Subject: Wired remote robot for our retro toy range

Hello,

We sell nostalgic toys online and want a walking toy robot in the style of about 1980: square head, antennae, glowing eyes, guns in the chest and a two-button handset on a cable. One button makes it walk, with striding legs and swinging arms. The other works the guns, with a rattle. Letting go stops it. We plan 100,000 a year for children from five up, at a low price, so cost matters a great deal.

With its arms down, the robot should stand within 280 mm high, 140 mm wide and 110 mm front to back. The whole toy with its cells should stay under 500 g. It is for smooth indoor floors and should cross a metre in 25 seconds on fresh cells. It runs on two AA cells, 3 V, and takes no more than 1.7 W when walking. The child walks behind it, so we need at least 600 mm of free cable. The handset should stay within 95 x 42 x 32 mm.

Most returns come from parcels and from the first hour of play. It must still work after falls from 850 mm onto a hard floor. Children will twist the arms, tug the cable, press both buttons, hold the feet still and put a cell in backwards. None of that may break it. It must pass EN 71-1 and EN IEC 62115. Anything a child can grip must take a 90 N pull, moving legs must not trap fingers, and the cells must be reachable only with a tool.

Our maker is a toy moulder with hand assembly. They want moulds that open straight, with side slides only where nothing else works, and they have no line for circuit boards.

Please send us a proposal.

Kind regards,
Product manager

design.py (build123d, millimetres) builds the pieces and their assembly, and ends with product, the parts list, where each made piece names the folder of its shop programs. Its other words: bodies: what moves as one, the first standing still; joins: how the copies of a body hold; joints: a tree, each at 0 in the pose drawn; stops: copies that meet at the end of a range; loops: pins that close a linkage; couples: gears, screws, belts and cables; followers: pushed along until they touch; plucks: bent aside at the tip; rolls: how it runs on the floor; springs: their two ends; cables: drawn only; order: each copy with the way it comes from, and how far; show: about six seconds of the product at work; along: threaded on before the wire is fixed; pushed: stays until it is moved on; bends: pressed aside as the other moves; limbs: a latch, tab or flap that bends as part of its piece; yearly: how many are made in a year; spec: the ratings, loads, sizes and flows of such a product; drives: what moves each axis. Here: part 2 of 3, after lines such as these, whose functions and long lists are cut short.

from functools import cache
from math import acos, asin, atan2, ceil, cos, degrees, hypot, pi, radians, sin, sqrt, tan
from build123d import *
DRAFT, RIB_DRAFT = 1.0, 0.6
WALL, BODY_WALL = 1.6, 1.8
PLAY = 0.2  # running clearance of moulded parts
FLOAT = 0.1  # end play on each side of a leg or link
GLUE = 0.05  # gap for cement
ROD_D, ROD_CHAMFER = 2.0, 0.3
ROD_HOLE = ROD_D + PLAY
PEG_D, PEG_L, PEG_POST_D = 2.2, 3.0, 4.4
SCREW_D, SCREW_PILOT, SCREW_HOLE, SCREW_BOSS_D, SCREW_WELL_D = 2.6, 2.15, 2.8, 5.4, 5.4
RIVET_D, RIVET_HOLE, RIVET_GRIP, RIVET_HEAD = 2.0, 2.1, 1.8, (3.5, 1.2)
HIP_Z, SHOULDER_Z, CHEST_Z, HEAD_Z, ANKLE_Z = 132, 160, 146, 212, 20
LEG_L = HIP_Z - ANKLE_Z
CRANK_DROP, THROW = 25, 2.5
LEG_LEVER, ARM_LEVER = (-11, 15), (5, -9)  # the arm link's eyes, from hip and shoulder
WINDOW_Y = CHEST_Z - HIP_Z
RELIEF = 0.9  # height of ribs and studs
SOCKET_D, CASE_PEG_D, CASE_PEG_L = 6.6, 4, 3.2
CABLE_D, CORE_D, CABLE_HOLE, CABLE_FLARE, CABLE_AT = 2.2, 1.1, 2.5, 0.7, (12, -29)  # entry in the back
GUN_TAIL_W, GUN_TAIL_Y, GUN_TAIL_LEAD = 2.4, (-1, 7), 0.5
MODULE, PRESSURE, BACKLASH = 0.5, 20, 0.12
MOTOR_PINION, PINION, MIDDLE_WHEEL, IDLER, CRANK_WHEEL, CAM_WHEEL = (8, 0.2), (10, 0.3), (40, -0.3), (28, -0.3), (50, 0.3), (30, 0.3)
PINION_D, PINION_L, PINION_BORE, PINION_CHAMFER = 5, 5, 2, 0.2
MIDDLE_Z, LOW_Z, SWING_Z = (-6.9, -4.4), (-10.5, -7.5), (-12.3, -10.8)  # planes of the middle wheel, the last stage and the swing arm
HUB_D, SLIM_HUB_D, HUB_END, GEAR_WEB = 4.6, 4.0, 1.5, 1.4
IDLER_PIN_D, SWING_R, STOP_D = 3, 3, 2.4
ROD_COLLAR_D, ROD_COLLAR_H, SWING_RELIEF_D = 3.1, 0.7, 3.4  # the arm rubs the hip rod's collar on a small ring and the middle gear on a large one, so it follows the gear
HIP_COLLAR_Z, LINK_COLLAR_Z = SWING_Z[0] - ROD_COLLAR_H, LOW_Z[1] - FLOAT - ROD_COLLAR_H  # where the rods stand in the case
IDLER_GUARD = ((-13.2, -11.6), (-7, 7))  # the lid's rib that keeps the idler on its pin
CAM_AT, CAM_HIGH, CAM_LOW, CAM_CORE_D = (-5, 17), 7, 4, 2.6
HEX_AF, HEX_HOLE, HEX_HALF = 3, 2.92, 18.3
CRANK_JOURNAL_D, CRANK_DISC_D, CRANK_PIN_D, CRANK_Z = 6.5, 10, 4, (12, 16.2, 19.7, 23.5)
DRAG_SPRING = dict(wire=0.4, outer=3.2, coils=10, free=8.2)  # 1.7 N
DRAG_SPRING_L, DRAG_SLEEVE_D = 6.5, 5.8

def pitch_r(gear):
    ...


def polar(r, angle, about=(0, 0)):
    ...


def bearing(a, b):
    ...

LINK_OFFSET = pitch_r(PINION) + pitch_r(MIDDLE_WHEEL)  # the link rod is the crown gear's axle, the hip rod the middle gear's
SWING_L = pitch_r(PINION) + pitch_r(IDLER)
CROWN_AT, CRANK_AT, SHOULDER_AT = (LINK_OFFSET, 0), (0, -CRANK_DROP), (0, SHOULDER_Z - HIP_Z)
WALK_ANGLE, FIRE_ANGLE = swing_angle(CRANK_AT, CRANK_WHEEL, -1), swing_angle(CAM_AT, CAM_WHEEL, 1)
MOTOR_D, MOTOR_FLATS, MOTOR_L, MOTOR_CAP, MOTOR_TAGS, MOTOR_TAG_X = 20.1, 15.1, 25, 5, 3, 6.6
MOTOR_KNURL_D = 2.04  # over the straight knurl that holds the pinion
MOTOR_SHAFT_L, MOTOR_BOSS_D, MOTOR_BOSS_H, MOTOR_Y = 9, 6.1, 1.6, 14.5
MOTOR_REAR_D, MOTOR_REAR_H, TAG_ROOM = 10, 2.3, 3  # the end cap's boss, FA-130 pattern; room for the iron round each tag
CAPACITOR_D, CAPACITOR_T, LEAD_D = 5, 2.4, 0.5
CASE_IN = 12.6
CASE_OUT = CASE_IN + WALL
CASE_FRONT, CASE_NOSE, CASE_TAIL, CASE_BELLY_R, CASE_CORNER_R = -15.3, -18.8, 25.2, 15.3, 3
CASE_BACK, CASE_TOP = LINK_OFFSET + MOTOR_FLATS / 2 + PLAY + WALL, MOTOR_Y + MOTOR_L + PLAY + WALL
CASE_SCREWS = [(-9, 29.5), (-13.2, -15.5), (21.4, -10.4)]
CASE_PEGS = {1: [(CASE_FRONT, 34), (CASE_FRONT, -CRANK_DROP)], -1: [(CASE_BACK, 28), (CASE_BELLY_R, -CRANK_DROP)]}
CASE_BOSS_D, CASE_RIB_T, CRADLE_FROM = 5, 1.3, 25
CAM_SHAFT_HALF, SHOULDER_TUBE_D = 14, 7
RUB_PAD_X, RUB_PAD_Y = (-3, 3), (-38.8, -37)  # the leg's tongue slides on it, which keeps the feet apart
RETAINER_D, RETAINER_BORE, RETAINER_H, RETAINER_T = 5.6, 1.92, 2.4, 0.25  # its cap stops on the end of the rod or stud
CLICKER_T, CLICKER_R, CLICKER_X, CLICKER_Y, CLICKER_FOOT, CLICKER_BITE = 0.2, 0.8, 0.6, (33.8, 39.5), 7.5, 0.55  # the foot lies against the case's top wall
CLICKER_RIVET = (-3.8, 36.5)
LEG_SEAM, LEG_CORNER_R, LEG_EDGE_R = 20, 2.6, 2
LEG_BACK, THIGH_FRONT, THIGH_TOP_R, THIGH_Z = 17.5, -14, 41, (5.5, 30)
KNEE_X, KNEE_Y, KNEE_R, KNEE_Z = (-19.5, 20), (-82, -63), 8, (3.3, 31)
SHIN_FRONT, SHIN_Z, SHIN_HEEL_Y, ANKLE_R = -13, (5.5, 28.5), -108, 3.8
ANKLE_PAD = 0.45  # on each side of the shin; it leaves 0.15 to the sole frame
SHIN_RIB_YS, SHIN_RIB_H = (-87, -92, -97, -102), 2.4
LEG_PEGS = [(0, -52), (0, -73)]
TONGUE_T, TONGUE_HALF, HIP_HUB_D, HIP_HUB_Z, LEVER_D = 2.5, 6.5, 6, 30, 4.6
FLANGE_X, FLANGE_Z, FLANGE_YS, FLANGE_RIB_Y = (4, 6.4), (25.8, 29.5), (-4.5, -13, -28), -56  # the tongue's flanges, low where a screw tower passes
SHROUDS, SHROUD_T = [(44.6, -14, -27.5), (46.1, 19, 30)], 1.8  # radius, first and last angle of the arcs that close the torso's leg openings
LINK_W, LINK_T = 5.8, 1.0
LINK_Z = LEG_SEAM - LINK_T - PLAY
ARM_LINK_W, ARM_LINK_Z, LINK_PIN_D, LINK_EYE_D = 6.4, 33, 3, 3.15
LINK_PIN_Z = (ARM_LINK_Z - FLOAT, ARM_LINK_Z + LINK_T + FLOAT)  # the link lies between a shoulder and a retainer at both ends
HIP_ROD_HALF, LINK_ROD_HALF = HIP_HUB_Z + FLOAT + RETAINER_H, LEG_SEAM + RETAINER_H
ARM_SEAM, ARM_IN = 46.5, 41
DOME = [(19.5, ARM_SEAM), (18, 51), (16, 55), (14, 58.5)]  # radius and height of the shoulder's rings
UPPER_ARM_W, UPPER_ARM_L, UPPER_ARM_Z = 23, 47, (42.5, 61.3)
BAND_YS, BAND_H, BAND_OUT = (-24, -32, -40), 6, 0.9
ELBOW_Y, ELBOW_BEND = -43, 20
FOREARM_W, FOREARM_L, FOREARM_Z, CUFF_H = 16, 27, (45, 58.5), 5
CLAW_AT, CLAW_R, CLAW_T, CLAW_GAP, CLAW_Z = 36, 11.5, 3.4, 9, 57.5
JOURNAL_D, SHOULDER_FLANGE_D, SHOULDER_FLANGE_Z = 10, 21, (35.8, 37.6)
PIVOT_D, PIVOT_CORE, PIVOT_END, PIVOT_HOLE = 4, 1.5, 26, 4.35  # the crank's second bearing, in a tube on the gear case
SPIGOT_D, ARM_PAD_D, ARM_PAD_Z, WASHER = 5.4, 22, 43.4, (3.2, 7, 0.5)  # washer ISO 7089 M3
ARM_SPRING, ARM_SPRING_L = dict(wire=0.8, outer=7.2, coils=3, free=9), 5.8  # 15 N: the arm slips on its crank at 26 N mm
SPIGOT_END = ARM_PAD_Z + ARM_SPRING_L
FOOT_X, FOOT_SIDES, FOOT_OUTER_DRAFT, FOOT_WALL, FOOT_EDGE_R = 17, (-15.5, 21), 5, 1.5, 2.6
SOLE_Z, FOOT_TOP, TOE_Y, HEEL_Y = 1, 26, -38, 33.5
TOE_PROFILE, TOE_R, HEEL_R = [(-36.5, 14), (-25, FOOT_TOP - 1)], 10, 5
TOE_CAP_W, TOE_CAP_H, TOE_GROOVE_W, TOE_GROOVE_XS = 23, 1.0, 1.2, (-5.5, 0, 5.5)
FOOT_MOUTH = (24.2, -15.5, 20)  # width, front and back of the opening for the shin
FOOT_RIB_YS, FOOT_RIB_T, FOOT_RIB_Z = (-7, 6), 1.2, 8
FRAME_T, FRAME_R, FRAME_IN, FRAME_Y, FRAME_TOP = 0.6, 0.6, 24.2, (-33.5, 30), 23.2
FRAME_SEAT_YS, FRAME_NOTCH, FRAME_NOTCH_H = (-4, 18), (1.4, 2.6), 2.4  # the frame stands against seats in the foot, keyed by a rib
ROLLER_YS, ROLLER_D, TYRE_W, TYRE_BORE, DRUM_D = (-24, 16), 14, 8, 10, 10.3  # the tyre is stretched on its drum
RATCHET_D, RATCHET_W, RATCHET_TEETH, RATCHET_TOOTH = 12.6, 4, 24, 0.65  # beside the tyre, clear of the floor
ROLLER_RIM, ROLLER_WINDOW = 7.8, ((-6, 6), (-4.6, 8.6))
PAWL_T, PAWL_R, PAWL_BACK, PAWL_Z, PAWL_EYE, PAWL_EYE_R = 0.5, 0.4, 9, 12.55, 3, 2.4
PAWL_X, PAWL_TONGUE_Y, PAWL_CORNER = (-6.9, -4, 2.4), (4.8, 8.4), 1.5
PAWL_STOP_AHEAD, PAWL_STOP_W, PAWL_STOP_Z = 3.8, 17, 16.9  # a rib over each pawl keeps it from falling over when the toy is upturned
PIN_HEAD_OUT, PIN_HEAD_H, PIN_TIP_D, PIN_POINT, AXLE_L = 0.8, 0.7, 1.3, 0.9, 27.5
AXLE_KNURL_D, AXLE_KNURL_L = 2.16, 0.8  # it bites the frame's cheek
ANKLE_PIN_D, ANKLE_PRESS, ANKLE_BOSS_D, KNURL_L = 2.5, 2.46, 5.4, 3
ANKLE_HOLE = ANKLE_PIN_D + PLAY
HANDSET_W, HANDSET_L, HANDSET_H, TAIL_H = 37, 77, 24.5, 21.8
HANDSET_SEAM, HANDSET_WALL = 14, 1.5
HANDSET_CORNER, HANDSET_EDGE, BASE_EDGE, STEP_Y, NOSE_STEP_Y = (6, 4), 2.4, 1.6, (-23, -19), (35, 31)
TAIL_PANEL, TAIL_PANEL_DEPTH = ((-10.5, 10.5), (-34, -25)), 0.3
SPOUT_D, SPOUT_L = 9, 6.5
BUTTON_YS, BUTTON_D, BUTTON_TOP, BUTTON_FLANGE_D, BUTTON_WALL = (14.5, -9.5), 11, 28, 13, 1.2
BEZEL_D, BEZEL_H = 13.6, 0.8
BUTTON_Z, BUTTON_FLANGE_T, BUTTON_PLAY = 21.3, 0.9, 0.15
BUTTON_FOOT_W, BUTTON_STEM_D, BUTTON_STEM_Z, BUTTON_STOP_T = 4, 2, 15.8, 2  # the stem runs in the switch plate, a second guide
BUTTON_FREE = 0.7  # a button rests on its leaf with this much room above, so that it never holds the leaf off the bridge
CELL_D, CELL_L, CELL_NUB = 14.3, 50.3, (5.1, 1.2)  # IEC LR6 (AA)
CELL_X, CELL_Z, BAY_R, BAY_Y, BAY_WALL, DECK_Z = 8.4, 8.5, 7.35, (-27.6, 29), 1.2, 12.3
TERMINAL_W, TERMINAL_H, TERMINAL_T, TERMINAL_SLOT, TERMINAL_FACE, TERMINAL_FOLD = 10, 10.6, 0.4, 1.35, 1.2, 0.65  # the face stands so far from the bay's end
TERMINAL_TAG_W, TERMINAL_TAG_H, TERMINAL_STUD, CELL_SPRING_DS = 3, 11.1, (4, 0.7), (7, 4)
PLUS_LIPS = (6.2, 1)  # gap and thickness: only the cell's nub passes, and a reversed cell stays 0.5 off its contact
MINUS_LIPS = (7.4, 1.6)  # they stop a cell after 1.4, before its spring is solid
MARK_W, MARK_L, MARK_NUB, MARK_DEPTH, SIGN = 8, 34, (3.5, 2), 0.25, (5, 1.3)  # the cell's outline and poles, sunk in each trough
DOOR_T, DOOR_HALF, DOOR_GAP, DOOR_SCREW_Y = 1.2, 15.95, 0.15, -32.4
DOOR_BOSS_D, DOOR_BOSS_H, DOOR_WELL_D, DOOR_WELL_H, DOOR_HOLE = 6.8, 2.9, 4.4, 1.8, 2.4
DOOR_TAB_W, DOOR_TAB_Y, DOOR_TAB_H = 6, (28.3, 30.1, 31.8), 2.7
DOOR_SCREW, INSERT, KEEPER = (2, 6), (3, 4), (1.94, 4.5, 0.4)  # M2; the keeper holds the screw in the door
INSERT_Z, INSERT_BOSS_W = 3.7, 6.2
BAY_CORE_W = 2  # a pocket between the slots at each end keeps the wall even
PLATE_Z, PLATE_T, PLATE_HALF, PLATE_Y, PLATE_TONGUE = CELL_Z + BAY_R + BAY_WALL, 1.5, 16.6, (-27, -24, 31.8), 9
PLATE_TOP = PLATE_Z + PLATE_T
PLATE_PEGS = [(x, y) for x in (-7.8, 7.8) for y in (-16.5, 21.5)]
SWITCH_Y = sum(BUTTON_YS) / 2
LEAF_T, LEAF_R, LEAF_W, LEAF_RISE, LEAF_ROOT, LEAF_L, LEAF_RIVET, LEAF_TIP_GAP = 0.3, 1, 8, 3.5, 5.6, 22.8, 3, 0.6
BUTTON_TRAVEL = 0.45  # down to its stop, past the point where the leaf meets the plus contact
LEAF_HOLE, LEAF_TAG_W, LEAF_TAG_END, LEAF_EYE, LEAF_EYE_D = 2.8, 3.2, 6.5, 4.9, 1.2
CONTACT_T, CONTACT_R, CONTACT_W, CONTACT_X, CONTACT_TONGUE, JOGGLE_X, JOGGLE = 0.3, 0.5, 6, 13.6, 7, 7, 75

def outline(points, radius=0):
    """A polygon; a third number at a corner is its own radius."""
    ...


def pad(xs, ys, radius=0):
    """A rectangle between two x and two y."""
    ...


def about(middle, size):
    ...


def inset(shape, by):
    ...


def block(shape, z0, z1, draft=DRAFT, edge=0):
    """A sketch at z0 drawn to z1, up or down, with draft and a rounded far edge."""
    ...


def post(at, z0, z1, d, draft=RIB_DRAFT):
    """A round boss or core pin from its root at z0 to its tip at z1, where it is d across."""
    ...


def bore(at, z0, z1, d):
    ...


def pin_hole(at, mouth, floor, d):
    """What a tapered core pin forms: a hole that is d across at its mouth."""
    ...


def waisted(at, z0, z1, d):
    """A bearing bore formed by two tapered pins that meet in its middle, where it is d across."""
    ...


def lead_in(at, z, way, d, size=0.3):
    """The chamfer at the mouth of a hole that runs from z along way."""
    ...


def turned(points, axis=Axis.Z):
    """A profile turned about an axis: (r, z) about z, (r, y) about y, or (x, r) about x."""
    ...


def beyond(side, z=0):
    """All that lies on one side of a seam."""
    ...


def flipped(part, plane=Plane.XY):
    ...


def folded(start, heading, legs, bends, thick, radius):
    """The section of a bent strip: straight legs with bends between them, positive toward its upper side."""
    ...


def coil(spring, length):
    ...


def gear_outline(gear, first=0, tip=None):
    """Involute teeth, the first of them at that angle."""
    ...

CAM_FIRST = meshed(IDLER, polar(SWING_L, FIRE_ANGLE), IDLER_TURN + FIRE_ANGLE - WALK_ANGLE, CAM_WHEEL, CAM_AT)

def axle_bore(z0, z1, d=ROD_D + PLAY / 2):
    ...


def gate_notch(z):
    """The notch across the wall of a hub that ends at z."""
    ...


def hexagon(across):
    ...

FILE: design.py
def make_cam_gear():
    with BuildPart() as cam:
        add([block(gear_outline(CAM_WHEEL, CAM_FIRST), *LOW_Z, 0), post((0, 0), LOW_Z[0], PLAY - CASE_IN, HUB_D)])
        for z, grow in ((LOW_Z[1], 0.08), (HUB_END, -0.02)):
            with BuildSketch(Plane.XY.offset(z)):
                Ellipse(CAM_LOW + grow, CAM_HIGH + grow)
        loft(ruled=True)
        add([post((0, s * (CAM_HIGH + 1) / 2), HUB_END, LOW_Z[1] - 1, CAM_CORE_D) for s in (-1, 1)], mode=Mode.SUBTRACT)
        add(axle_bore(PLAY - CASE_IN, HUB_END), mode=Mode.SUBTRACT)
    return cam.part


def make_swing_arm():
    with BuildPart() as arm:
        with BuildSketch(Plane.XY.offset(SWING_Z[0])):
            SlotCenterPoint((SWING_L / 2, 0), (0, 0), 2 * SWING_R)
            Circle(ROD_D / 2 + PLAY / 4, mode=Mode.SUBTRACT)
        extrude(amount=SWING_Z[1] - SWING_Z[0])
        add([bore((SWING_L, 0), SWING_Z[1], LOW_Z[0] - 0.1, IDLER_PIN_D + 2), bore((SWING_L, 0), SWING_Z[1], LOW_Z[1] + 0.2, IDLER_PIN_D)])
        chamfer(arm.edges().sort_by(Axis.Z)[-1], 0.3)
        add(bore((0, 0), SWING_Z[1], SWING_Z[1] - PLAY, SWING_RELIEF_D), mode=Mode.SUBTRACT)
    return arm.part


def make_crank():
    start, disc, pin, end = CRANK_Z
    with BuildPart() as crank:
        add([post((0, 0), disc, start, CRANK_JOURNAL_D - 0.1), post((0, 0), disc, pin, CRANK_DISC_D, DRAFT), post((0, THROW), pin, end, CRANK_PIN_D - 0.05)])
        chamfer(crank.edges().group_by(Axis.Z)[0] + crank.edges().group_by(Axis.Z)[-1], 0.3)
        add([block(hexagon(HEX_HOLE), start, HEX_HALF, 0), lead_in((0, 0), start, 1, HEX_AF + 0.4)], mode=Mode.SUBTRACT)
    return crank.part


def make_crank_shaft():
    with BuildPart() as shaft:
        add(block(hexagon(HEX_AF), -HEX_HALF, HEX_HALF, 0))
    return shaft.part


def rod_profile(half, collar_z=None):
    """A rod with chamfered ends; a collar, if it has one, stands on collar_z."""
    r, end, wide = ROD_D / 2, ROD_D / 2 - ROD_CHAMFER, ROD_COLLAR_D / 2
    collar = [] if collar_z is None else [(r, collar_z), (wide, collar_z), (wide, collar_z + ROD_COLLAR_H), (r, collar_z + ROD_COLLAR_H)]
    return [(0, -half), (end, -half), (r, ROD_CHAMFER - half), *collar, (r, half - ROD_CHAMFER), (end, half), (0, half)]


def make_hip_rod():
    return turned(rod_profile(HIP_ROD_HALF, HIP_COLLAR_Z))


def make_link_rod():
    return turned(rod_profile(LINK_ROD_HALF, LINK_COLLAR_Z))


def make_cam_shaft():
    return turned(rod_profile(CAM_SHAFT_HALF))


def make_drag_spring():
    return coil(DRAG_SPRING, DRAG_SPRING_L)


def make_retainer():
    """A toothed spring washer under a cap."""
    r, rim, t, top = RETAINER_BORE / 2, RETAINER_D / 2, RETAINER_T, RETAINER_H
    with BuildPart() as retainer:
        add(turned([(r, 0.6), (rim - 0.7, 0), (rim, 0), (rim, 1), (rim / 2 + t, top + t), (0, top + t), (0, top), (rim / 2, top), (rim - t, 0.9), (rim - t, t), (rim - 0.6, t), (r, 1)]))
    return retainer.part


def motor_can(less, z0, z1):
    with BuildSketch() as can:
        Circle((MOTOR_D - less) / 2)
        Rectangle(MOTOR_D + 1, MOTOR_FLATS - less, mode=Mode.INTERSECT)
    return block(can.sketch, z0, z1, 0, 0 if less else 0.9)


def make_motor():
    with BuildPart() as motor:
        add([motor_can(0, MOTOR_CAP - MOTOR_L, 0), motor_can(1, -MOTOR_L, MOTOR_CAP - MOTOR_L)])
        add([bore((0, 0), 0, MOTOR_BOSS_H, MOTOR_BOSS_D), bore((0, 0), -MOTOR_L, -MOTOR_L - MOTOR_REAR_H, MOTOR_REAR_D)])
        add([block(pad(about(x, 0.4), about(0, 2)), -MOTOR_L, -MOTOR_L - MOTOR_TAGS, 0) for x in (-MOTOR_TAG_X, MOTOR_TAG_X)])
        add(bore((0, 0), -2.6, MOTOR_BOSS_H, ROD_D + 0.04), mode=Mode.SUBTRACT)
    return motor.part


def make_motor_shaft():
    with BuildPart() as shaft:
        add([bore((0, 0), -2.5, MOTOR_SHAFT_L, ROD_D), bore((0, 0), MOTOR_SHAFT_L - PINION_L, MOTOR_SHAFT_L, MOTOR_KNURL_D)])
        chamfer(shaft.edges().sort_by(Axis.Z)[-1], 0.2)
    return shaft.part


def make_capacitor():
    """A ceramic disc whose leads are bent out to the motor's tags."""
    with BuildPart() as capacitor:
        Cylinder(CAPACITOR_D / 2, CAPACITOR_T)
        fillet(capacitor.edges().filter_by(GeomType.CIRCLE), 1)
        with Locations((0, 0, -0.2)):
            Cylinder(LEAD_D / 2, 2 * MOTOR_TAG_X + 1, rotation=(0, 90, 0))
        add([bore((s * (MOTOR_TAG_X - 0.2 - LEAD_D / 2), 0), -0.2, -1.8, LEAD_D) for s in (-1, 1)])
    return capacitor.part


CLICKER_TIP = CAM_AT[1] + sqrt((pitch_r(CAM_WHEEL) + MODULE * (1 + CAM_WHEEL[1]) - CLICKER_BITE) ** 2 - (CLICKER_X - CAM_AT[0]) ** 2)
CLICKER_BAND = (LOW_Z[0] + CASE_IN + 0.2, LOW_Z[1] + CASE_IN)


def make_clicker():
    section = folded((CLICKER_X - CLICKER_FOOT, 0), 0, (CLICKER_FOOT - CLICKER_R, CLICKER_BAND[1] - CLICKER_R - CLICKER_T), (90,), CLICKER_T, CLICKER_R)
    with BuildPart() as clicker:
        with BuildSketch(Plane.XZ.offset(-CLICKER_Y[0])):
            add(section)
        extrude(amount=CLICKER_Y[0] - CLICKER_Y[1])
        add(block(pad((CLICKER_X, CLICKER_X + CLICKER_T), (CLICKER_TIP, CLICKER_Y[0])), *CLICKER_BAND, 0))
        add(bore(CLICKER_RIVET, 0, CLICKER_T, RIVET_HOLE), mode=Mode.SUBTRACT)
    return clicker.part


# ---------------------------------------------------------------- Gear case (side -1 is the case, 1 its lid)
def case_outline():
    r, y = CASE_BELLY_R, -CRANK_DROP
    with BuildSketch() as sketch:
        add(outline([(-r, y), (r, y), (r, y + 4), (CASE_TAIL, -12, 5), (CASE_TAIL, 7, 5), (CASE_BACK, 13, 5), (CASE_BACK, CASE_TOP, CASE_CORNER_R), (CASE_FRONT, CASE_TOP, CASE_CORNER_R), (CASE_FRONT, 13, 5), (CASE_NOSE, 8, 5), (CASE_NOSE, -14, 5), (-r, y + 4)]))
        with Locations(CRANK_AT):
            Circle(r)
    return sketch.sketch


@cache
def case_body(side, wall=0):
    return block(inset(case_outline(), wall), 0, side * (CASE_OUT - wall), RIB_DRAFT, 0 if wall else 1)


def case_openings():
    """Notches in the seam for the guns' tail and the motor's rear bearing and tags."""
    tail = [WINDOW_Y + GUN_TAIL_Y[0] - PLAY, WINDOW_Y + GUN_TAIL_Y[1] + PLAY]
    top = (CASE_TOP - WALL - 0.5, CASE_TOP + 1)
    tags = [block(pad(about(LINK_OFFSET, 2 * TAG_ROOM), top), 0, s * (MOTOR_TAG_X + TAG_ROOM)) for s in (-1, 1)]
    rear = Solid.make_cylinder(MOTOR_REAR_D / 2 + GLUE, top[1] - top[0], Plane((LINK_OFFSET, top[0], 0), z_dir=(0, 1, 0)))
    return [block(pad((CASE_FRONT - 2, CASE_FRONT + WALL + 1), tail), -GUN_TAIL_W / 2 - PLAY / 2, GUN_TAIL_W / 2 + PLAY / 2, 0), *tags, rear]


def case_half(side):
    floor, out, flat = side * CASE_IN, side * CASE_OUT, LINK_OFFSET - MOTOR_FLATS / 2 - PLAY / 2
    with BuildPart() as half:
        add(case_body(side))
        for way, pegs in CASE_PEGS.items():
            for x, y in pegs:
                r, end = CASE_PEG_D / 2, x - way * CASE_PEG_L
                add(Pos(0, y) * turned([(x + way, 0), (end, 0), (end, r - 0.4), (end + way * 0.4, r), (x + way, r)], Axis.X) & beyond(side))
        add([case_body(side, WALL), *case_openings()], mode=Mode.SUBTRACT)
        # the motor's seat and cradle
        add(block(pad((flat + 1, CASE_BACK - 0.6), (MOTOR_Y - CASE_RIB_T - 0.1, MOTOR_Y + 0.05)), floor, 0, RIB_DRAFT))
        add(block(pad((flat - CASE_RIB_T, flat), (CRADLE_FROM, CASE_TOP - 0.6)), floor, 0, RIB_DRAFT))
        add(Solid.make_cylinder(MOTOR_BOSS_D / 2 + GLUE, 4, Plane((LINK_OFFSET, MOTOR_Y - 3, 0), z_dir=(0, 1, 0))), mode=Mode.SUBTRACT)
        add([post(at, floor, 0, SCREW_BOSS_D) for at in CASE_SCREWS])
        # bearings of the shoulders, the legs, the links, the cranks and the cam shaft
        tube_end = side * (SHOULDER_FLANGE_Z[0] - PLAY)
        add([post(SHOULDER_AT, out, tube_end, SHOULDER_TUBE_D), block(pad(RUB_PAD_X, RUB_PAD_Y, 0.6), side * (CASE_OUT - 1), side * (LEG_SEAM - FLOAT), RIB_DRAFT)])
        add([pin_hole(SHOULDER_AT, tube_end, out, PIVOT_HOLE), lead_in(SHOULDER_AT, tube_end, -side, PIVOT_HOLE)], mode=Mode.SUBTRACT)
        add([post((0, 0), out, side * (LEG_SEAM - FLOAT), HIP_HUB_D), post(CROWN_AT, out, side * (LINK_Z - PLAY), CASE_BOSS_D)])
        add([post(CRANK_AT, out, side * (CRANK_Z[1] - PLAY), CRANK_JOURNAL_D + 3), post(CAM_AT, out, out + side * 1.2, CASE_BOSS_D)])
        if side > 0:
            add([post(at, floor, HUB_END + PLAY, d) for at, d in (((0, 0), DRAG_SLEEVE_D), (CROWN_AT, CASE_BOSS_D), (CAM_AT, CASE_BOSS_D))])
            add(post((0, 0), 0, HUB_END + DRAG_SPRING_L, DRAG_SPRING["outer"] + PLAY / 2), mode=Mode.SUBTRACT)
            add([lead_in(at, HUB_END + PLAY, 1, d, 0.5) for at, d in (((0, 0), DRAG_SPRING["outer"] + PLAY), (CROWN_AT, ROD_D + 2 * PLAY), (CAM_AT, ROD_D + 2 * PLAY))], mode=Mode.SUBTRACT)
            add(lead_in((0, 0), HUB_END + DRAG_SPRING_L, 1, ROD_HOLE, 0.2), mode=Mode.SUBTRACT)
        else:
            add(post(CROWN_AT, floor, LINK_COLLAR_Z, HUB_D))
            add(post((0, 0), floor, HIP_COLLAR_Z, ROD_COLLAR_D + PLAY, 20), mode=Mode.SUBTRACT)
            for angle, way in ((WALK_ANGLE, 90), (FIRE_ANGLE, -90)):
                add(bore(polar(SWING_R + STOP_D / 2, angle + way, polar(SWING_L, angle)), floor, SWING_Z[1], STOP_D))
        for at, end in (((0, 0), LEG_SEAM), (CROWN_AT, LEG_SEAM), (CAM_AT, CAM_SHAFT_HALF + PLAY)):
            add([post(at, 0, floor, ROD_D + PLAY / 2), bore(at, floor, side * end, ROD_D + PLAY / 2)], mode=Mode.SUBTRACT)
        add([bore(CRANK_AT, 0, side * LEG_SEAM, CRANK_JOURNAL_D + PLAY), lead_in(CRANK_AT, side * (CRANK_Z[1] - PLAY), -side, CRANK_JOURNAL_D + PLAY)], mode=Mode.SUBTRACT)
    return half.part


def make_gear_case():
    with BuildPart() as case:
        add(case_half(-1))
        for at in CASE_SCREWS:
            add([pin_hole(at, 0, -CASE_IN, SCREW_PILOT), post(at, 1, -1, SCREW_HOLE + 1 + PLAY / 2, 5)], mode=Mode.SUBTRACT)
        add(bore(CLICKER_RIVET, -CASE_IN, -CASE_OUT, RIVET_HOLE), mode=Mode.SUBTRACT)
    return case.part


def make_gear_case_lid():
    with BuildPart() as lid:
        add([case_half(1), block(pad(*IDLER_GUARD, 0.5), CASE_IN, LOW_Z[1] + PLAY, RIB_DRAFT)])
        for at in CASE_SCREWS:
            add(post(at, 0, -0.8, SCREW_HOLE + 1, 5))
            add([post(at, -1, CASE_IN, SCREW_HOLE - 0.1), bore(at, CASE_IN, CASE_OUT, SCREW_HOLE - 0.1)], mode=Mode.SUBTRACT)
    return lid.part


# ---------------------------------------------------------------- Legs (side 1 is the outer half, 0 the inner)
def thigh_outline():
    top = lambda x: (x, -sqrt(THIGH_TOP_R**2 - x**2))
    with BuildSketch() as thigh:
        with BuildLine():
            Polyline(top(THIGH_FRONT), (THIGH_FRONT, KNEE_Y[1] - 7), (LEG_BACK, KNEE_Y[1] - 7), top(LEG_BACK))
            ThreePointArc(top(LEG_BACK), top(0), top(THIGH_FRONT))
        make_face()
        fillet(thigh.vertices(), LEG_CORNER_R)
    return thigh.sketch


def shin_outline():
    top, sole = KNEE_Y[0] + 7, -LEG_L - ANKLE_R
    return outline([(SHIN_FRONT, top), (SHIN_FRONT, SHIN_HEEL_Y - 1), (-3, sole), (3.5, sole), (8.5, SHIN_HEEL_Y, 1.5), (LEG_BACK, SHIN_HEEL_Y), (LEG_BACK, top)], LEG_CORNER_R)


@cache
def leg_body(side, wall=0):
    """Thigh, knee and shin, or what lies a wall's thickness inside them."""
    limbs = [(thigh_outline(), THIGH_Z), (pad(KNEE_X, KNEE_Y, KNEE_R), KNEE_Z), (shin_outline(), SHIN_Z)]
    return [block(inset(shape, wall), LEG_SEAM, zs[side] + (-wall if side else wall), DRAFT, 0 if wall else LEG_EDGE_R) for shape, zs in limbs]


def shroud_outline(r, first, last):
    with BuildSketch() as shroud:
        Circle(r)
        Circle(r - SHROUD_T, mode=Mode.SUBTRACT)
        add(outline([(0, 0), *(polar(2 * r, angle - 90) for angle in sorted((first, last)))]), mode=Mode.INTERSECT)
    return shroud.sketch


def leg_half(side):
    way = 1 if side else -1
    with BuildPart() as half:
        add(leg_body(side))
        add([block(shroud_outline(*arc), LEG_SEAM, THIGH_Z[side] - way * (LEG_EDGE_R + PLAY), RIB_DRAFT) for arc in SHROUDS])
        for y in SHIN_RIB_YS:
            add(block(pad((SHIN_FRONT - RELIEF, LEG_BACK + RELIEF), about(y, SHIN_RIB_H), 0.8), LEG_SEAM, SHIN_Z[side] - way * LEG_EDGE_R))
        add(leg_body(side, WALL), mode=Mode.SUBTRACT)
        add([post(at, zs[side] - way, LEG_SEAM, PEG_POST_D - 0.6 * side) for at, zs in zip(LEG_PEGS, (THIGH_Z, KNEE_Z))])
        ankle, skin, face = (0, -LEG_L), SHIN_Z[side] - way * WALL, SHIN_Z[side] + way * ANKLE_PAD
        add([post(ankle, SHIN_Z[side] - way, LEG_SEAM, ANKLE_BOSS_D), post(ankle, SHIN_Z[side] - way, face, ANKLE_BOSS_D - PLAY, 5)])
        add([post(ankle, LEG_SEAM, skin, ANKLE_HOLE), bore(ankle, skin, face, ANKLE_HOLE), lead_in(ankle, face, -way, ANKLE_HOLE)], mode=Mode.SUBTRACT)
    return half.part


def link_way():
    """The notches in the seam through which the leg link runs."""
    return block(pad(about(LINK_OFFSET, LINK_W + 3 * PLAY), (-LEG_L, -CRANK_DROP)), LEG_SEAM, LINK_Z - PLAY, 0)


def make_left_leg_inner():
    with BuildPart() as inner:
        add(leg_half(0))
        add(link_way(), mode=Mode.SUBTRACT)
        for at in LEG_PEGS:
            add([pin_hole(at, LEG_SEAM, THIGH_Z[0] + WALL, PEG_D + 2 * GLUE), lead_in(at, LEG_SEAM, -1, PEG_D + 2 * GLUE)], mode=Mode.SUBTRACT)
    return inner.part


def link_pin(at, root, shoulder, neck, d):
    """A post with a shoulder for the arm link, the pin that the link turns on, and a stud for its retainer."""
    end = neck + (RETAINER_H if neck > shoulder else -RETAINER_H)
    with BuildPart() as pin:
        add([post(at, root, shoulder, d), bore(at, shoulder, neck, LINK_PIN_D), bore(at, neck, end, ROD_D)])
        chamfer(pin.edges().sort_by_distance((*at, end))[0], ROD_CHAMFER)
    return pin.part


def make_left_leg_outer():
    root, top = -THIGH_TOP_R - 0.6, LEG_SEAM + TONGUE_T
    with BuildSketch() as tongue:
        add(pad(about(0, 2 * TONGUE_HALF), (root, 0)))
        Circle(TONGUE_HALF)
        SlotCenterPoint([v / 2 for v in LEG_LEVER], LEG_LEVER, LEVER_D + 2.4)
        with Locations(CRANK_AT):
            SlotCenterToCenter(2 * THROW + 0.6, CRANK_PIN_D + PLAY, rotation=90, mode=Mode.SUBTRACT)
    (low, high), (end, ramp, full) = FLANGE_Z, FLANGE_YS
    with BuildPart() as flanges:
        with BuildSketch(Plane.YZ):
            add(outline([(root - 1, top), (end, top), (end, low), (ramp, low), (full, high), (root - 1, high)]))
        extrude(amount=TONGUE_HALF, both=True)
        add([block(pad([s * x for x in FLANGE_X], (root, end)), top, HIP_HUB_Z, RIB_DRAFT) for s in (-1, 1)], mode=Mode.INTERSECT)
    with BuildPart() as outer:
        add([leg_half(1), block(tongue.sketch, LEG_SEAM, top, 0)])
        add(flanges.solids())
        add([block(pad(about(s * sum(FLANGE_X) / 2, WALL), (FLANGE_RIB_Y, root)), THIGH_Z[1] - 1, LEG_SEAM, RIB_DRAFT) for s in (-1, 1)])
        add([post((0, 0), top, HIP_HUB_Z, HIP_HUB_D), link_pin(LEG_LEVER, top, *LINK_PIN_Z, LEVER_D)])
        add(Rot(0, 0, bearing((0, 0), LEG_LEVER)) * block(pad((0, hypot(*LEG_LEVER)), about(0, WALL)), top, FLANGE_Z[1], RIB_DRAFT))
        add([post(at, LEG_SEAM, LEG_SEAM - PEG_L, PEG_D - PLAY, 2) for at in LEG_PEGS])
        add([*waisted((0, 0), LEG_SEAM, HIP_HUB_Z, ROD_D + PLAY / 2), lead_in((0, 0), LEG_SEAM, 1, ROD_HOLE)], mode=Mode.SUBTRACT)
        add(pin_hole(LEG_LEVER, LEG_SEAM, LINK_PIN_Z[0] - WALL, PEG_D), mode=Mode.SUBTRACT)
    return outer.part


def make_right_leg_inner():
    return flipped(make_left_leg_inner())


def make_right_leg_outer():
    return flipped(make_left_leg_outer())


def make_leg_link():
    with BuildPart() as link:
        with BuildSketch():
            SlotCenterPoint((0, -LEG_L / 2), (0, 0), LINK_W)
            Circle(ROD_HOLE / 2, mode=Mode.SUBTRACT)
            with Locations((0, -LEG_L)):
                Circle(ANKLE_HOLE / 2, mode=Mode.SUBTRACT)
        extrude(amount=LINK_T)
    return link.part


ARM_EYE = (ARM_LEVER[0], SHOULDER_AT[1] + ARM_LEVER[1])
ARM_LINK_L = hypot(ARM_EYE[0] - LEG_LEVER[0], ARM_EYE[1] - LEG_LEVER[1])


def make_arm_link():
    with BuildPart() as link:
        with BuildSketch():
            SlotCenterPoint((ARM_LINK_L / 2, 0), (0, 0), ARM_LINK_W)
            with Locations((0, 0), (ARM_LINK_L, 0)):
                Circle(LINK_EYE_D / 2, mode=Mode.SUBTRACT)
        extrude(amount=LINK_T)
    return link.part


# ---------------------------------------------------------------- Arms (side 1 is the outer half, 0 the inner)
ELBOW = Pos(0, ELBOW_Y) * Rot(0, 0, -ELBOW_BEND)
ARM_PEGS = [(0, BAND_YS[1]), polar(FOREARM_L / 2, -90 - ELBOW_BEND, (0, ELBOW_Y))]


def shoulder_dome(side, wall=0):
    rim = DOME[0][0] - wall
    if not side:
        return turned([(0, ARM_SEAM), (0, ARM_IN + wall), (rim - 0.2, ARM_IN + wall, 0 if wall else 1), (rim, ARM_SEAM)])
    if wall:
        return turned([(0, ARM_SEAM), (rim - 0.6, ARM_SEAM), *[(r - wall - 0.3, z - wall * 0.6) for r, z in DOME[1:]], (0, DOME[-1][1] - wall * 0.6)])
    rings = [p for (r0, z0), (r1, z1) in zip(DOME, DOME[1:]) for p in ((r1 + 0.8, z0 + 0.7), (r1, z1, 0.8))]
    return turned([(0, ARM_SEAM), (rim, ARM_SEAM), (rim, ARM_SEAM + 0.4), *rings, (0, DOME[-1][1])])


@cache
def arm_body(side, wall=0):
    """Shoulder, upper arm and forearm, or what lies a wall's thickness inside them."""
    half, less = UPPER_ARM_W / 2, -wall if side else wall
    upper = outline([(-half, half, half - 0.1), (-half, -UPPER_ARM_L, 4), (half, -UPPER_ARM_L, 4), (half, half, half - 0.1)])
    parts = [shoulder_dome(side, wall), block(inset(upper, wall), ARM_SEAM, UPPER_ARM_Z[side] + less, DRAFT, 0 if wall else 1.5)]
    if side or not wall:
        forearm = inset(pad(about(0, FOREARM_W), (-FOREARM_L, 3), 3), wall)
        parts.append(ELBOW * block(forearm, ARM_SEAM, FOREARM_Z[side] + less, DRAFT, 0 if wall else 0.6 + side))
    return parts


def arm_half(side):
    way = 1 if side else -1
    with BuildPart() as half:
        add(arm_body(side))
        for y in BAND_YS:
            add(block(pad(about(0, UPPER_ARM_W + 2 * BAND_OUT), about(y, BAND_H), 1.5), ARM_SEAM, UPPER_ARM_Z[side] + way * BAND_OUT, DRAFT, 1))
        add(ELBOW * block(pad(about(0, FOREARM_W + 2 * BAND_OUT), about(CUFF_H + 1 - FOREARM_L, CUFF_H), 1.5), ARM_SEAM, FOREARM_Z[side] + way * BAND_OUT, DRAFT, 1))
        if side:
            add(ELBOW * claw())
        add(arm_body(side, WALL), mode=Mode.SUBTRACT)
    return half.part


def claw():
    at = (0, -CLAW_AT)
    with BuildPart() as hand:
        add(post(at, ARM_SEAM, CLAW_Z, 2 * CLAW_R, DRAFT))
        add(post(at, CLAW_Z, ARM_SEAM, 2 * (CLAW_R - CLAW_T), DRAFT), mode=Mode.SUBTRACT)
        add(block(pad(about(0, CLAW_GAP), (-CLAW_AT - 2 * CLAW_R, -CLAW_AT)), CLAW_Z, ARM_SEAM), mode=Mode.SUBTRACT)
        fillet(hand.faces().sort_by(Axis.Z)[-1].edges(), 0.8)
    return hand.part


def make_left_arm_outer():
    with BuildPart() as outer:
        add(arm_half(1))
        add([post(at, zs[1] - 1, ARM_SEAM, PEG_POST_D) for at, zs in zip(ARM_PEGS, (UPPER_ARM_Z, FOREARM_Z))])
        for at in ARM_PEGS:
            add([pin_hole(at, ARM_SEAM, FOREARM_Z[1] - WALL, PEG_D + 2 * GLUE), lead_in(at, ARM_SEAM, 1, PEG_D + 2 * GLUE)], mode=Mode.SUBTRACT)
    return outer.part


def make_left_arm_inner():
    with BuildPart() as inner:
        add([arm_half(0), post(ARM_PEGS[0], UPPER_ARM_Z[0] + 1, ARM_SEAM, PEG_POST_D - 0.6)])
        add([post(at, ARM_SEAM, ARM_SEAM + PEG_L, PEG_D - PLAY, 2) for at in ARM_PEGS])
        add(post((0, 0), ARM_IN + 1, ARM_PAD_Z, ARM_PAD_D, 30))
        add(bore((0, 0), ARM_IN, ARM_PAD_Z, SPIGOT_D + PLAY), mode=Mode.SUBTRACT)
    return inner.part


def make_right_arm_outer():
    return flipped(make_left_arm_outer())


def make_right_arm_inner():
    return flipped(make_left_arm_inner())


def make_shoulder_crank():
    """Its pin lies on the middle line, so that one piece serves both arms."""
    (back, front), pin_at = SHOULDER_FLANGE_Z, (0, -hypot(*ARM_LEVER))
    with BuildPart() as crank:
        with BuildSketch(Plane.XY.offset(back)):
            Circle(SHOULDER_FLANGE_D / 2)
            with Locations(pin_at):
                Circle(ARM_LINK_W / 2)
        extrude(amount=front - back)
        add([post((0, 0), front, ARM_IN, JOURNAL_D), post((0, 0), ARM_IN, SPIGOT_END, SPIGOT_D - PLAY), post((0, 0), back, PIVOT_END, PIVOT_D)])
        chamfer(crank.edges().sort_by(Axis.Z)[0], ROD_CHAMFER)
        add(link_pin(pin_at, back, *LINK_PIN_Z[::-1], LEVER_D))
        add(pin_hole((0, 0), PIVOT_END, back - WALL, PIVOT_CORE), mode=Mode.SUBTRACT)
        add([pin_hole((0, 0), SPIGOT_END, back, SCREW_PILOT), lead_in((0, 0), SPIGOT_END, -1, SCREW_PILOT)], mode=Mode.SUBTRACT)
    return crank.part


def make_arm_spring():
    return coil(ARM_SPRING, ARM_SPRING_L)


# ---------------------------------------------------------------- Feet
ANKLE_YS = (0, LINK_OFFSET)
AXLE_Z, PAWL_PIVOT_Z = ROLLER_D / 2, PAWL_Z + PAWL_EYE
FRAME_HALF = FRAME_IN / 2 + FRAME_T
ANKLE_HEAD_X = FOOT_SIDES[1] - (ANKLE_Z - SOLE_Z) * tan(radians(FOOT_OUTER_DRAFT)) - 0.2


def foot_outline():
    (y1, z1), (y2, z2) = TOE_PROFILE
    low, lean = SOLE_Z - 6, tan(radians(2))
    return outline([(TOE_Y + (y1 - TOE_Y) * (low - SOLE_Z) / (z1 - SOLE_Z), low), (HEEL_Y + 6 * lean, low), (HEEL_Y - FOOT_TOP * lean, FOOT_TOP, HEEL_R), (SHIN_FRONT, FOOT_TOP, 30), (y2, z2, TOE_R), (y1, z1, TOE_R)])


@cache
def foot_body(wall=0):
    """The solid left foot, or what lies a wall's thickness inside it."""
    start, top, (inner, outer) = SOLE_Z - bool(wall), FOOT_TOP + 3, FOOT_SIDES
    lean = lambda z, draft: wall + (z - SOLE_Z) * tan(radians(draft))
    with BuildPart() as body:
        with BuildSketch(Plane.YZ):
            add(inset(foot_outline(), wall))
        extrude(amount=outer + 5, both=True)
        with BuildSketch(Plane.XZ):
            add(outline([(inner + lean(start, DRAFT), start), (outer - lean(start, FOOT_OUTER_DRAFT), start), (outer - lean(top, FOOT_OUTER_DRAFT), top), (inner + lean(top, DRAFT), top)]))
        extrude(amount=2 * HEEL_Y, both=True, mode=Mode.INTERSECT)
        fillet([e for e in body.edges() if e.bounding_box().max.Z > start + 0.1 and e.bounding_box().size.X < 10], FOOT_EDGE_R - wall)
    return body.part

def ankle_holes(way):
    """What a side core forms: a snug hole in the inner wall, a pressed one with a seat in the outer."""
    along = lambda x0, x1, y, d: Solid.make_cylinder(d / 2, abs(x1 - x0), Plane((min(x0, x1), y, ANKLE_Z), z_dir=(1, 0, 0)))
    if way < 0:
        return [along(FOOT_SIDES[0] - 2, FOOT_SIDES[0] + 2.4, y, ANKLE_PIN_D + PLAY / 2) for y in ANKLE_YS]
    return [along(ANKLE_HEAD_X - 4, FOOT_SIDES[1] + 2, y, ANKLE_PRESS) + along(ANKLE_HEAD_X, FOOT_SIDES[1] + 2, y, ANKLE_PIN_D + 2 * PIN_HEAD_OUT + 0.6) for y in ANKLE_YS]


def make_left_foot():
    with BuildPart() as cap:
        with BuildSketch(Plane.YZ):
            add(inset(foot_outline(), -TOE_CAP_H))
        extrude(amount=TOE_CAP_W / 2, both=True)
        add(block(pad(about(0, TOE_CAP_W), (TOE_Y - 4, FOOT_MOUTH[1] - 1.5)), SOLE_Z, FOOT_TOP + 3, RIB_DRAFT), mode=Mode.INTERSECT)
        add([block(pad(about(x, TOE_GROOVE_W + 0.4), (TOE_Y - 4, FOOT_MOUTH[1] - 4)), FOOT_TOP + 3, SOLE_Z + 3, RIB_DRAFT) for x in TOE_GROOVE_XS], mode=Mode.SUBTRACT)
    with BuildPart() as ribs:  # they centre, seat and key the sole frame, carry the ankle pins and stop the pawls
        for y in FOOT_RIB_YS:
            add([block(pad((s * (FRAME_HALF + GLUE), s * 2 * FRAME_HALF), about(y, FOOT_RIB_T + 0.3)), FOOT_TOP, FOOT_RIB_Z, RIB_DRAFT) for s in (-1, 1)])
        for y, z in (*((y, FRAME_TOP) for y in FRAME_SEAT_YS), (FOOT_RIB_YS[1], FRAME_TOP - FRAME_NOTCH_H + 2 * PLAY)):
            add([block(pad((s * (FRAME_IN / 2 - PLAY), s * (FRAME_HALF + 2)), about(y, FOOT_RIB_T + 0.3)), FOOT_TOP, z, RIB_DRAFT) for s in (-1, 1)])
        add([block(pad((ANKLE_HEAD_X - 2.8, FOOT_SIDES[1]), about(y, ANKLE_BOSS_D)), FOOT_TOP, ANKLE_Z - 3, RIB_DRAFT) for y in ANKLE_YS])
        add([block(pad(about(0, PAWL_STOP_W), about(y + PAWL_BACK - PAWL_STOP_AHEAD, FOOT_RIB_T + 0.3)), FOOT_TOP, PAWL_STOP_Z, RIB_DRAFT) for y in ROLLER_YS])
        add(foot_body(FOOT_WALL / 2), mode=Mode.INTERSECT)
    with BuildPart() as foot:
        add([foot_body(), cap.part])
        add(foot_body(FOOT_WALL), mode=Mode.SUBTRACT)
        add(ribs.part)
        add(block(pad(about(0, FOOT_MOUTH[0]), FOOT_MOUTH[1:], 2), FOOT_TOP - 3, FOOT_TOP + 2, 0), mode=Mode.SUBTRACT)
        add(ankle_holes(-1) + ankle_holes(1), mode=Mode.SUBTRACT)
    return foot.part


def make_right_foot():
    return flipped(make_left_foot(), Plane.YZ)


def channel(inside, high, thick, radius, x0, x1):
    """A folded U that lies along x, its web on z = 0."""
    leg = high - radius - thick
    with BuildPart() as part:
        with BuildSketch(Plane.YZ.offset(x0)):
            add(folded((-inside / 2 - thick, high), -90, (leg, inside - 2 * radius, leg), (90, 90), thick, radius))
        extrude(amount=x1 - x0)
    return part.part


def across(shape, half):
    """A side view carried through both cheeks of a channel."""
    with BuildPart() as part:
        with BuildSketch(Plane.XZ):
            add(shape)
        extrude(amount=half + 1, both=True)
    return part.part


# A cheek's upper edge and its holes, as (along the foot, above the web's underside, size)
FRAME_KEY = [(FOOT_RIB_YS[1] + s * FRAME_NOTCH[up] / 2, FRAME_TOP - SOLE_Z - FRAME_NOTCH_H * (1 - up), 0.3) for s, up in ((-1, 1), (-1, 0), (1, 0), (1, 1))]
FRAME_CHEEK = [(FRAME_Y[0], 5, 1), (-21, 19, 2), (-6, FRAME_TOP - SOLE_Z, 2), *FRAME_KEY, (22, FRAME_TOP - SOLE_Z, 2), (FRAME_Y[1], 16, 2)]
FRAME_PINS = [*((y, AXLE_Z, ROD_D) for y in ROLLER_YS), *((y + PAWL_BACK, PAWL_PIVOT_Z, ROD_D) for y in ROLLER_YS), *((y, ANKLE_Z, ANKLE_PIN_D) for y in ANKLE_YS)]
FRAME_HOLES = [(y, z - SOLE_Z, d + PLAY / 2) for y, z, d in FRAME_PINS]


def make_sole_frame():
    with BuildSketch() as cheek:
        add(outline([(FRAME_Y[1], -1), *FRAME_CHEEK[::-1], (FRAME_Y[0], -1)]))
        for y, z, d in FRAME_HOLES:
            with Locations((y, z)):
                Circle(d / 2, mode=Mode.SUBTRACT)
    with BuildPart() as frame:
        add(channel(FRAME_IN, FRAME_TOP, FRAME_T, FRAME_R, *FRAME_Y))
        add(across(cheek.sketch, FRAME_HALF), mode=Mode.INTERSECT)
        with BuildSketch():
            with Locations(*[(y, 0) for y in ROLLER_YS]):
                add(pad(*ROLLER_WINDOW, 1))
        extrude(amount=FRAME_T, mode=Mode.SUBTRACT)
    return frame.part


PAWL_IN = FRAME_IN - 2 * (PAWL_T + 1.5 * PLAY)
PAWL_TOP = PAWL_EYE + PAWL_EYE_R


def make_pawl():
    tip, front, back = PAWL_X
    with BuildSketch() as cheek:
        add(outline([(front, -1), (back, -1), (back, PAWL_TOP, PAWL_CORNER), (front, PAWL_TOP, PAWL_CORNER)]))
        with Locations((0, PAWL_EYE)):
            Circle(ROD_HOLE / 2, mode=Mode.SUBTRACT)
    with BuildPart() as pawl:
        add(channel(PAWL_IN, PAWL_TOP, PAWL_T, PAWL_R, front, back))
        add(across(cheek.sketch, FRAME_HALF), mode=Mode.INTERSECT)
        add(block(pad((tip, front), PAWL_TONGUE_Y), 0, PAWL_T, 0))
    return pawl.part


def make_roller():
    """A drum for the tyre, and saw teeth whose steep faces meet the pawl when the foot is pushed back."""
    r, step, hub, joint = RATCHET_D / 2, 360 / RATCHET_TEETH, FRAME_IN / 2 - PLAY, -TYRE_W / 2
    teeth = outline([polar(radius, k * step + lag) for k in range(RATCHET_TEETH) for radius, lag in ((r - RATCHET_TOOTH, -1.5), (r, -1.5), (r, 1.5))])
    with BuildPart() as roller:
        add([block(teeth, joint, joint - RATCHET_W, 0), post((0, 0), joint, -joint, DRUM_D)])
        chamfer(roller.edges().sort_by(Axis.Z)[-1], 0.3)
        add([post((0, 0), -joint, joint + GEAR_WEB, ROLLER_RIM), post((0, 0), joint - RATCHET_W, joint, ROLLER_RIM, 2)], mode=Mode.SUBTRACT)
        add([post((0, 0), joint, s * hub, HUB_D) for s in (-1, 1)])
        add(waisted((0, 0), -hub, hub, ROD_D + PLAY / 2), mode=Mode.SUBTRACT)
        add(gate_notch(hub), mode=Mode.SUBTRACT)
    return roller.part


def make_tyre():
    with BuildPart() as tyre:
        Cylinder(ROLLER_D / 2, TYRE_W)
        fillet(tyre.edges().filter_by(GeomType.CIRCLE), 0.5)
        Hole(TYRE_BORE / 2)
    return tyre.part


def pin_profile(d, length, knurled=False):
    """A nail-like pin: the head stands on z = 0, the point lies toward -z."""
    r, head = d / 2, d / 2 + PIN_HEAD_OUT
    neck = [(r, -AXLE_KNURL_L - 0.2), (AXLE_KNURL_D / 2, -AXLE_KNURL_L), (AXLE_KNURL_D / 2, 0)] if knurled else [(r, 0)]
    return [(0, -length), (PIN_TIP_D / 2, -length), (r, PIN_POINT - length), *neck, (head, 0), (head, PIN_HEAD_H - 0.25), (head - 0.25, PIN_HEAD_H), (0, PIN_HEAD_H)]


def make_axle():
    with BuildPart() as axle:
        add(turned(pin_profile(ROD_D, AXLE_L, knurled=True)))
    return axle.part


ANKLE_PIN_L = round(ANKLE_HEAD_X - FOOT_SIDES[0] - 0.6, 1)


def make_ankle_pin():
    with BuildPart() as pin:
        add(turned(pin_profile(ANKLE_PIN_D, ANKLE_PIN_L)))
    return pin.part


# ---------------------------------------------------------------- Handset (side 1 is the shell, -1 the base)
def handset_outline(wall=0):
    x, y, (nose, tail) = HANDSET_W / 2, HANDSET_L / 2, HANDSET_CORNER
    corners = [(x - tail, -y), (x, tail - y), (x, y - nose), (x - nose, y)]
    return inset(outline(corners + [(-u, v) for u, v in corners[::-1]], 4), wall)


@cache
def handset_body(side, wall=0):
    if side < 0:
        return block(handset_outline(wall), HANDSET_SEAM, wall, DRAFT, 0 if wall else BASE_EDGE)
    with BuildPart() as body:
        add(block(handset_outline(wall), HANDSET_SEAM, TAIL_H - wall, DRAFT, HANDSET_EDGE - wall))
        with BuildPart(mode=Mode.ADD):
            add(block(handset_outline(wall + 0.3), HANDSET_SEAM, HANDSET_H - wall, DRAFT, HANDSET_EDGE - wall))
            for way, (low, high) in ((1, STEP_Y), (-1, NOSE_STEP_Y)):
                split(bisect_by=Plane((0, high, HANDSET_H - wall * 1.5), z_dir=(0, way * (HANDSET_H - TAIL_H), -abs(high - low))))
    return body.part


def handset_spout():
    """The spout, and the cable's way through it, flared at the mouth."""
    place, r, way = Pos(0, HANDSET_L / 2, HANDSET_SEAM), SPOUT_D / 2, CABLE_HOLE / 2
    spout = [(0, -1), (r, -1), (r - 0.5, SPOUT_L), (0, SPOUT_L + 0.1)]
    hole = [(0, -3), (way, -3), (way, SPOUT_L - CABLE_FLARE), (way + CABLE_FLARE + 0.3, SPOUT_L + 0.3), (0, SPOUT_L + 0.4)]
    return [place * turned(profile, Axis.Y) for profile in (spout, hole)]


def handset_half(side):
    spout, cable_way = handset_spout()
    with BuildPart() as half:
        add([handset_body(side), spout & beyond(side, HANDSET_SEAM)])
        add([handset_body(side, HANDSET_WALL), cable_way], mode=Mode.SUBTRACT)
    return half.part


LEAF_BEND = LEAF_ROOT - LEAF_RIVET
LEAF_SECTION = folded((-LEAF_TAG_END, 0), 0, (LEAF_TAG_END + LEAF_BEND, LEAF_L), (LEAF_RISE,), LEAF_T, LEAF_R)
LEAF_REACH, LEAF_HIGH = LEAF_SECTION.bounding_box().max.X, LEAF_SECTION.bounding_box().max.Y
LEAF_YS = [SWITCH_Y + s * (LEAF_REACH + LEAF_TIP_GAP) for s in (1, -1)]
LEAF_STEM = LEAF_YS[0] - BUTTON_YS[0]  # from the leaf's rivet to the button's axis
BUTTON_REACH = LEAF_STEM - LEAF_BEND + BUTTON_FOOT_W / 2  # from the leaf's bend to where the button bears
BUTTON_FOOT = PLATE_TOP + LEAF_T + BUTTON_REACH * tan(radians(LEAF_RISE))
RIVETS = [*((s * CONTACT_X, SWITCH_Y) for s in (-1, 1)), *((0, y) for y in LEAF_YS)]
ROOF = HANDSET_H - HANDSET_WALL
CELL_SEAT = TERMINAL_FACE + TERMINAL_STUD[1]  # from the bay's end to the cell's nub
CELL_SPRING_L = BAY_Y[1] - BAY_Y[0] - CELL_SEAT - CELL_L - TERMINAL_FACE  # as fitted: 5 N


def bay_end(end, back=0):
    """A place so far back from the bay's nose (1) or tail (-1)."""
    return BAY_Y[end > 0] - end * back


TAG_YS = {end: bay_end(end, TERMINAL_FACE - TERMINAL_T / 2) for end in (1, -1)}


def make_handset_shell():
    guide, rim = BUTTON_Z + BUTTON_FREE, HANDSET_H + BEZEL_H
    with BuildPart() as shell:
        add(handset_half(1))
        add(block(pad(*TAIL_PANEL, 1), TAIL_H, TAIL_H - TAIL_PANEL_DEPTH, 20), mode=Mode.SUBTRACT)
        for y in BUTTON_YS:
            add([post((0, y), HANDSET_H, rim, BEZEL_D, 20), post((0, y), ROOF, guide, BEZEL_D, DRAFT)])
            add([post((0, y), guide, rim, BUTTON_D + BUTTON_PLAY - 2 * (rim - guide) * tan(radians(DRAFT)), DRAFT), lead_in((0, y), guide, 1, BUTTON_D + BUTTON_PLAY)], mode=Mode.SUBTRACT)
        for at in PLATE_PEGS:  # posts that take the base's pegs and hold the switch plate down
            add(post(at, ROOF, PLATE_TOP, PEG_POST_D))
            add([pin_hole(at, PLATE_TOP, ROOF, PEG_D + 2 * GLUE), lead_in(at, PLATE_TOP, 1, PEG_D + 2 * GLUE)], mode=Mode.SUBTRACT)
    return shell.part


def troughs(grow=0, deck=False):
    """The rooms of both cells, open toward the door; grown by a wall and with its deck, the bay from outside."""
    r, flare = BAY_R + grow, (CELL_Z - DOOR_T) * tan(radians(DRAFT))
    with BuildPart() as rooms:
        with BuildSketch(Plane.XZ):
            with GridLocations(2 * CELL_X, 1, 2, 1), Locations((0, CELL_Z)):
                Circle(r)
                add(outline([(-r - flare, DOOR_T - CELL_Z), (r + flare, DOOR_T - CELL_Z), (r, 0), (-r, 0)]))
            if deck:
                add(pad(about(0, HANDSET_W), (DOOR_T, DECK_Z)))
        extrude(amount=HANDSET_L / 2, both=True)
        add(block(pad(about(0, HANDSET_W + 2), (BAY_Y[0] - grow, BAY_Y[1] + grow)), DOOR_T, HANDSET_H, RIB_DRAFT), mode=Mode.INTERSECT)
    return rooms.part


def terminal_lips(s, end):
    """The ribs that form a terminal's slot. A cell's plus points to the nose on the side s = 1, and to the tail on the other."""
    (gap, thick), top = PLUS_LIPS if s == end else MINUS_LIPS, CELL_Z + BAY_R
    spans = [((gap / 2, CELL_X), (TERMINAL_SLOT, TERMINAL_SLOT + thick)), (((TERMINAL_W + 0.5) / 2, CELL_X), (-0.5, TERMINAL_SLOT + 0.5))]
    tips = [pad([s * CELL_X + hand * x for x in xs], [bay_end(end, y) for y in ys]) for xs, ys in spans for hand in (-1, 1)]
    return [block(inset(tip, (DOOR_T - top) * tan(radians(RIB_DRAFT))), top, DOOR_T, RIB_DRAFT) for tip in tips]


def cell_mark():
    """A cell's outline with its nub toward +y, and the signs of its poles."""
    with BuildSketch() as mark:
        Rectangle(MARK_W, MARK_L)
        with Locations((0, (MARK_L + MARK_NUB[1]) / 2)):
            Rectangle(*MARK_NUB)
        with GridLocations(1, MARK_L - MARK_W, 1, 2):
            Rectangle(*SIGN, mode=Mode.SUBTRACT)
        with Locations((0, (MARK_L - MARK_W) / 2)):
            Rectangle(*SIGN, rotation=90, mode=Mode.SUBTRACT)
    return mark.sketch


def door_outline(grow=0):
    with BuildSketch() as door:
        add(pad(about(0, 2 * (DOOR_HALF + grow)), (bay_end(-1, DOOR_GAP - grow), bay_end(1, DOOR_GAP - grow))))
        SlotCenterPoint((0, BAY_Y[0]), (0, DOOR_SCREW_Y), DOOR_BOSS_D + 2 * grow)
    return door.sketch


def door_seat(grow=0):
    """The recess for the door and its boss, the keeper's room and the insert's hole."""
    at = (0, DOOR_SCREW_Y)
    return [block(door_outline(DOOR_GAP + grow), 0, DOOR_T + grow, 0), bore(at, 0, DOOR_BOSS_H + grow, DOOR_BOSS_D + 2 * (DOOR_GAP + grow)),
            bore(at, 0, INSERT_Z + grow, KEEPER[1] + 3 * PLAY + 2 * grow), bore(at, 0, INSERT_Z + INSERT[1] + 1, INSERT[0] + 2 * grow)]


def tab_notches():
    """The door's tabs pass under the bay's end wall and hook over the floor."""
    return [block(pad(about(s * CELL_X, DOOR_TAB_W + 3 * PLAY), (DOOR_TAB_Y[0], BAY_Y[1] + BAY_WALL + DOOR_GAP)), 0, DOOR_TAB_H + PLAY, 3) for s in (-1, 1)]


def make_handset_base():
    with BuildPart() as inside:
        add(troughs(BAY_WALL, deck=True))
        add(block(pad(about(0, DOOR_BOSS_D + 2 * HANDSET_WALL), (-HANDSET_L / 2, BAY_Y[0])), DOOR_T, INSERT_Z + BAY_WALL))
        add(block(pad(about(0, INSERT_BOSS_W), (DOOR_SCREW_Y - INSERT_BOSS_W / 2, BAY_Y[0])), DOOR_T, INSERT_Z + INSERT[1] + 1 + BAY_WALL))
        add(handset_body(-1, HANDSET_WALL / 2) + beyond(1, HANDSET_SEAM), mode=Mode.INTERSECT)
    with BuildPart() as bay:
        add(troughs())
        add([Pos(s * CELL_X, sum(BAY_Y) / 2) * Rot(0, 0, 90 - 90 * s) * block(cell_mark(), CELL_Z, PLATE_Z, 0) & troughs(MARK_DEPTH) for s in (1, -1)])
        add([lip for s in (1, -1) for end in (1, -1) for lip in terminal_lips(s, end)], mode=Mode.SUBTRACT)
    with BuildPart() as base:
        add([handset_half(-1), inside.part])
        add([post(at, PLATE_Z - 0.5, PLATE_TOP + 2, PEG_D - PLAY / 2) for at in PLATE_PEGS])
        chamfer(base.edges().group_by(Axis.Z)[-1], 0.3)
        add([block(pad(about(0, CELL_X), about(y, BUTTON_STOP_T)), DECK_Z - 1, BUTTON_STEM_Z - BUTTON_TRAVEL, RIB_DRAFT) for y in BUTTON_YS])
        add(bay.part, mode=Mode.SUBTRACT)
        add([block(pad(about(0, BAY_CORE_W), (bay_end(end, -BAY_CORE_W), bay_end(end, TERMINAL_SLOT))), HANDSET_SEAM, INSERT_Z + BAY_WALL, RIB_DRAFT) for end in (1, -1)], mode=Mode.SUBTRACT)
        for room in (*door_seat(), *tab_notches()):
            add(room, mode=Mode.SUBTRACT)
        add([block(pad(about(s * CELL_X, TERMINAL_TAG_W + 2 * PLAY), (bay_end(end, PLAY), bay_end(end, TERMINAL_SLOT - GLUE))), CELL_Z, PLATE_Z, 0) for s in (1, -1) for end in (1, -1)], mode=Mode.SUBTRACT)
    return base.part


def make_handset_cover():
    """The battery door: two tabs at the nose, a captive screw at the tail."""
    (root, lug, tip), at = DOOR_TAB_Y, (0, DOOR_SCREW_Y)
    with BuildPart() as door:
        add([block(door_outline(), 0, DOOR_T, 0), bore(at, 0, DOOR_BOSS_H, DOOR_BOSS_D)])
        for x in (-CELL_X, CELL_X):
            add([block(pad(about(x, DOOR_TAB_W), (root, lug)), 0, DOOR_TAB_H, 0), block(pad(about(x, DOOR_TAB_W), (lug, tip)), HANDSET_WALL + GLUE, DOOR_TAB_H, 0)])
        add([bore(at, 0, DOOR_WELL_H, DOOR_WELL_D), bore(at, 0, DOOR_BOSS_H, DOOR_HOLE)], mode=Mode.SUBTRACT)
    return door.part
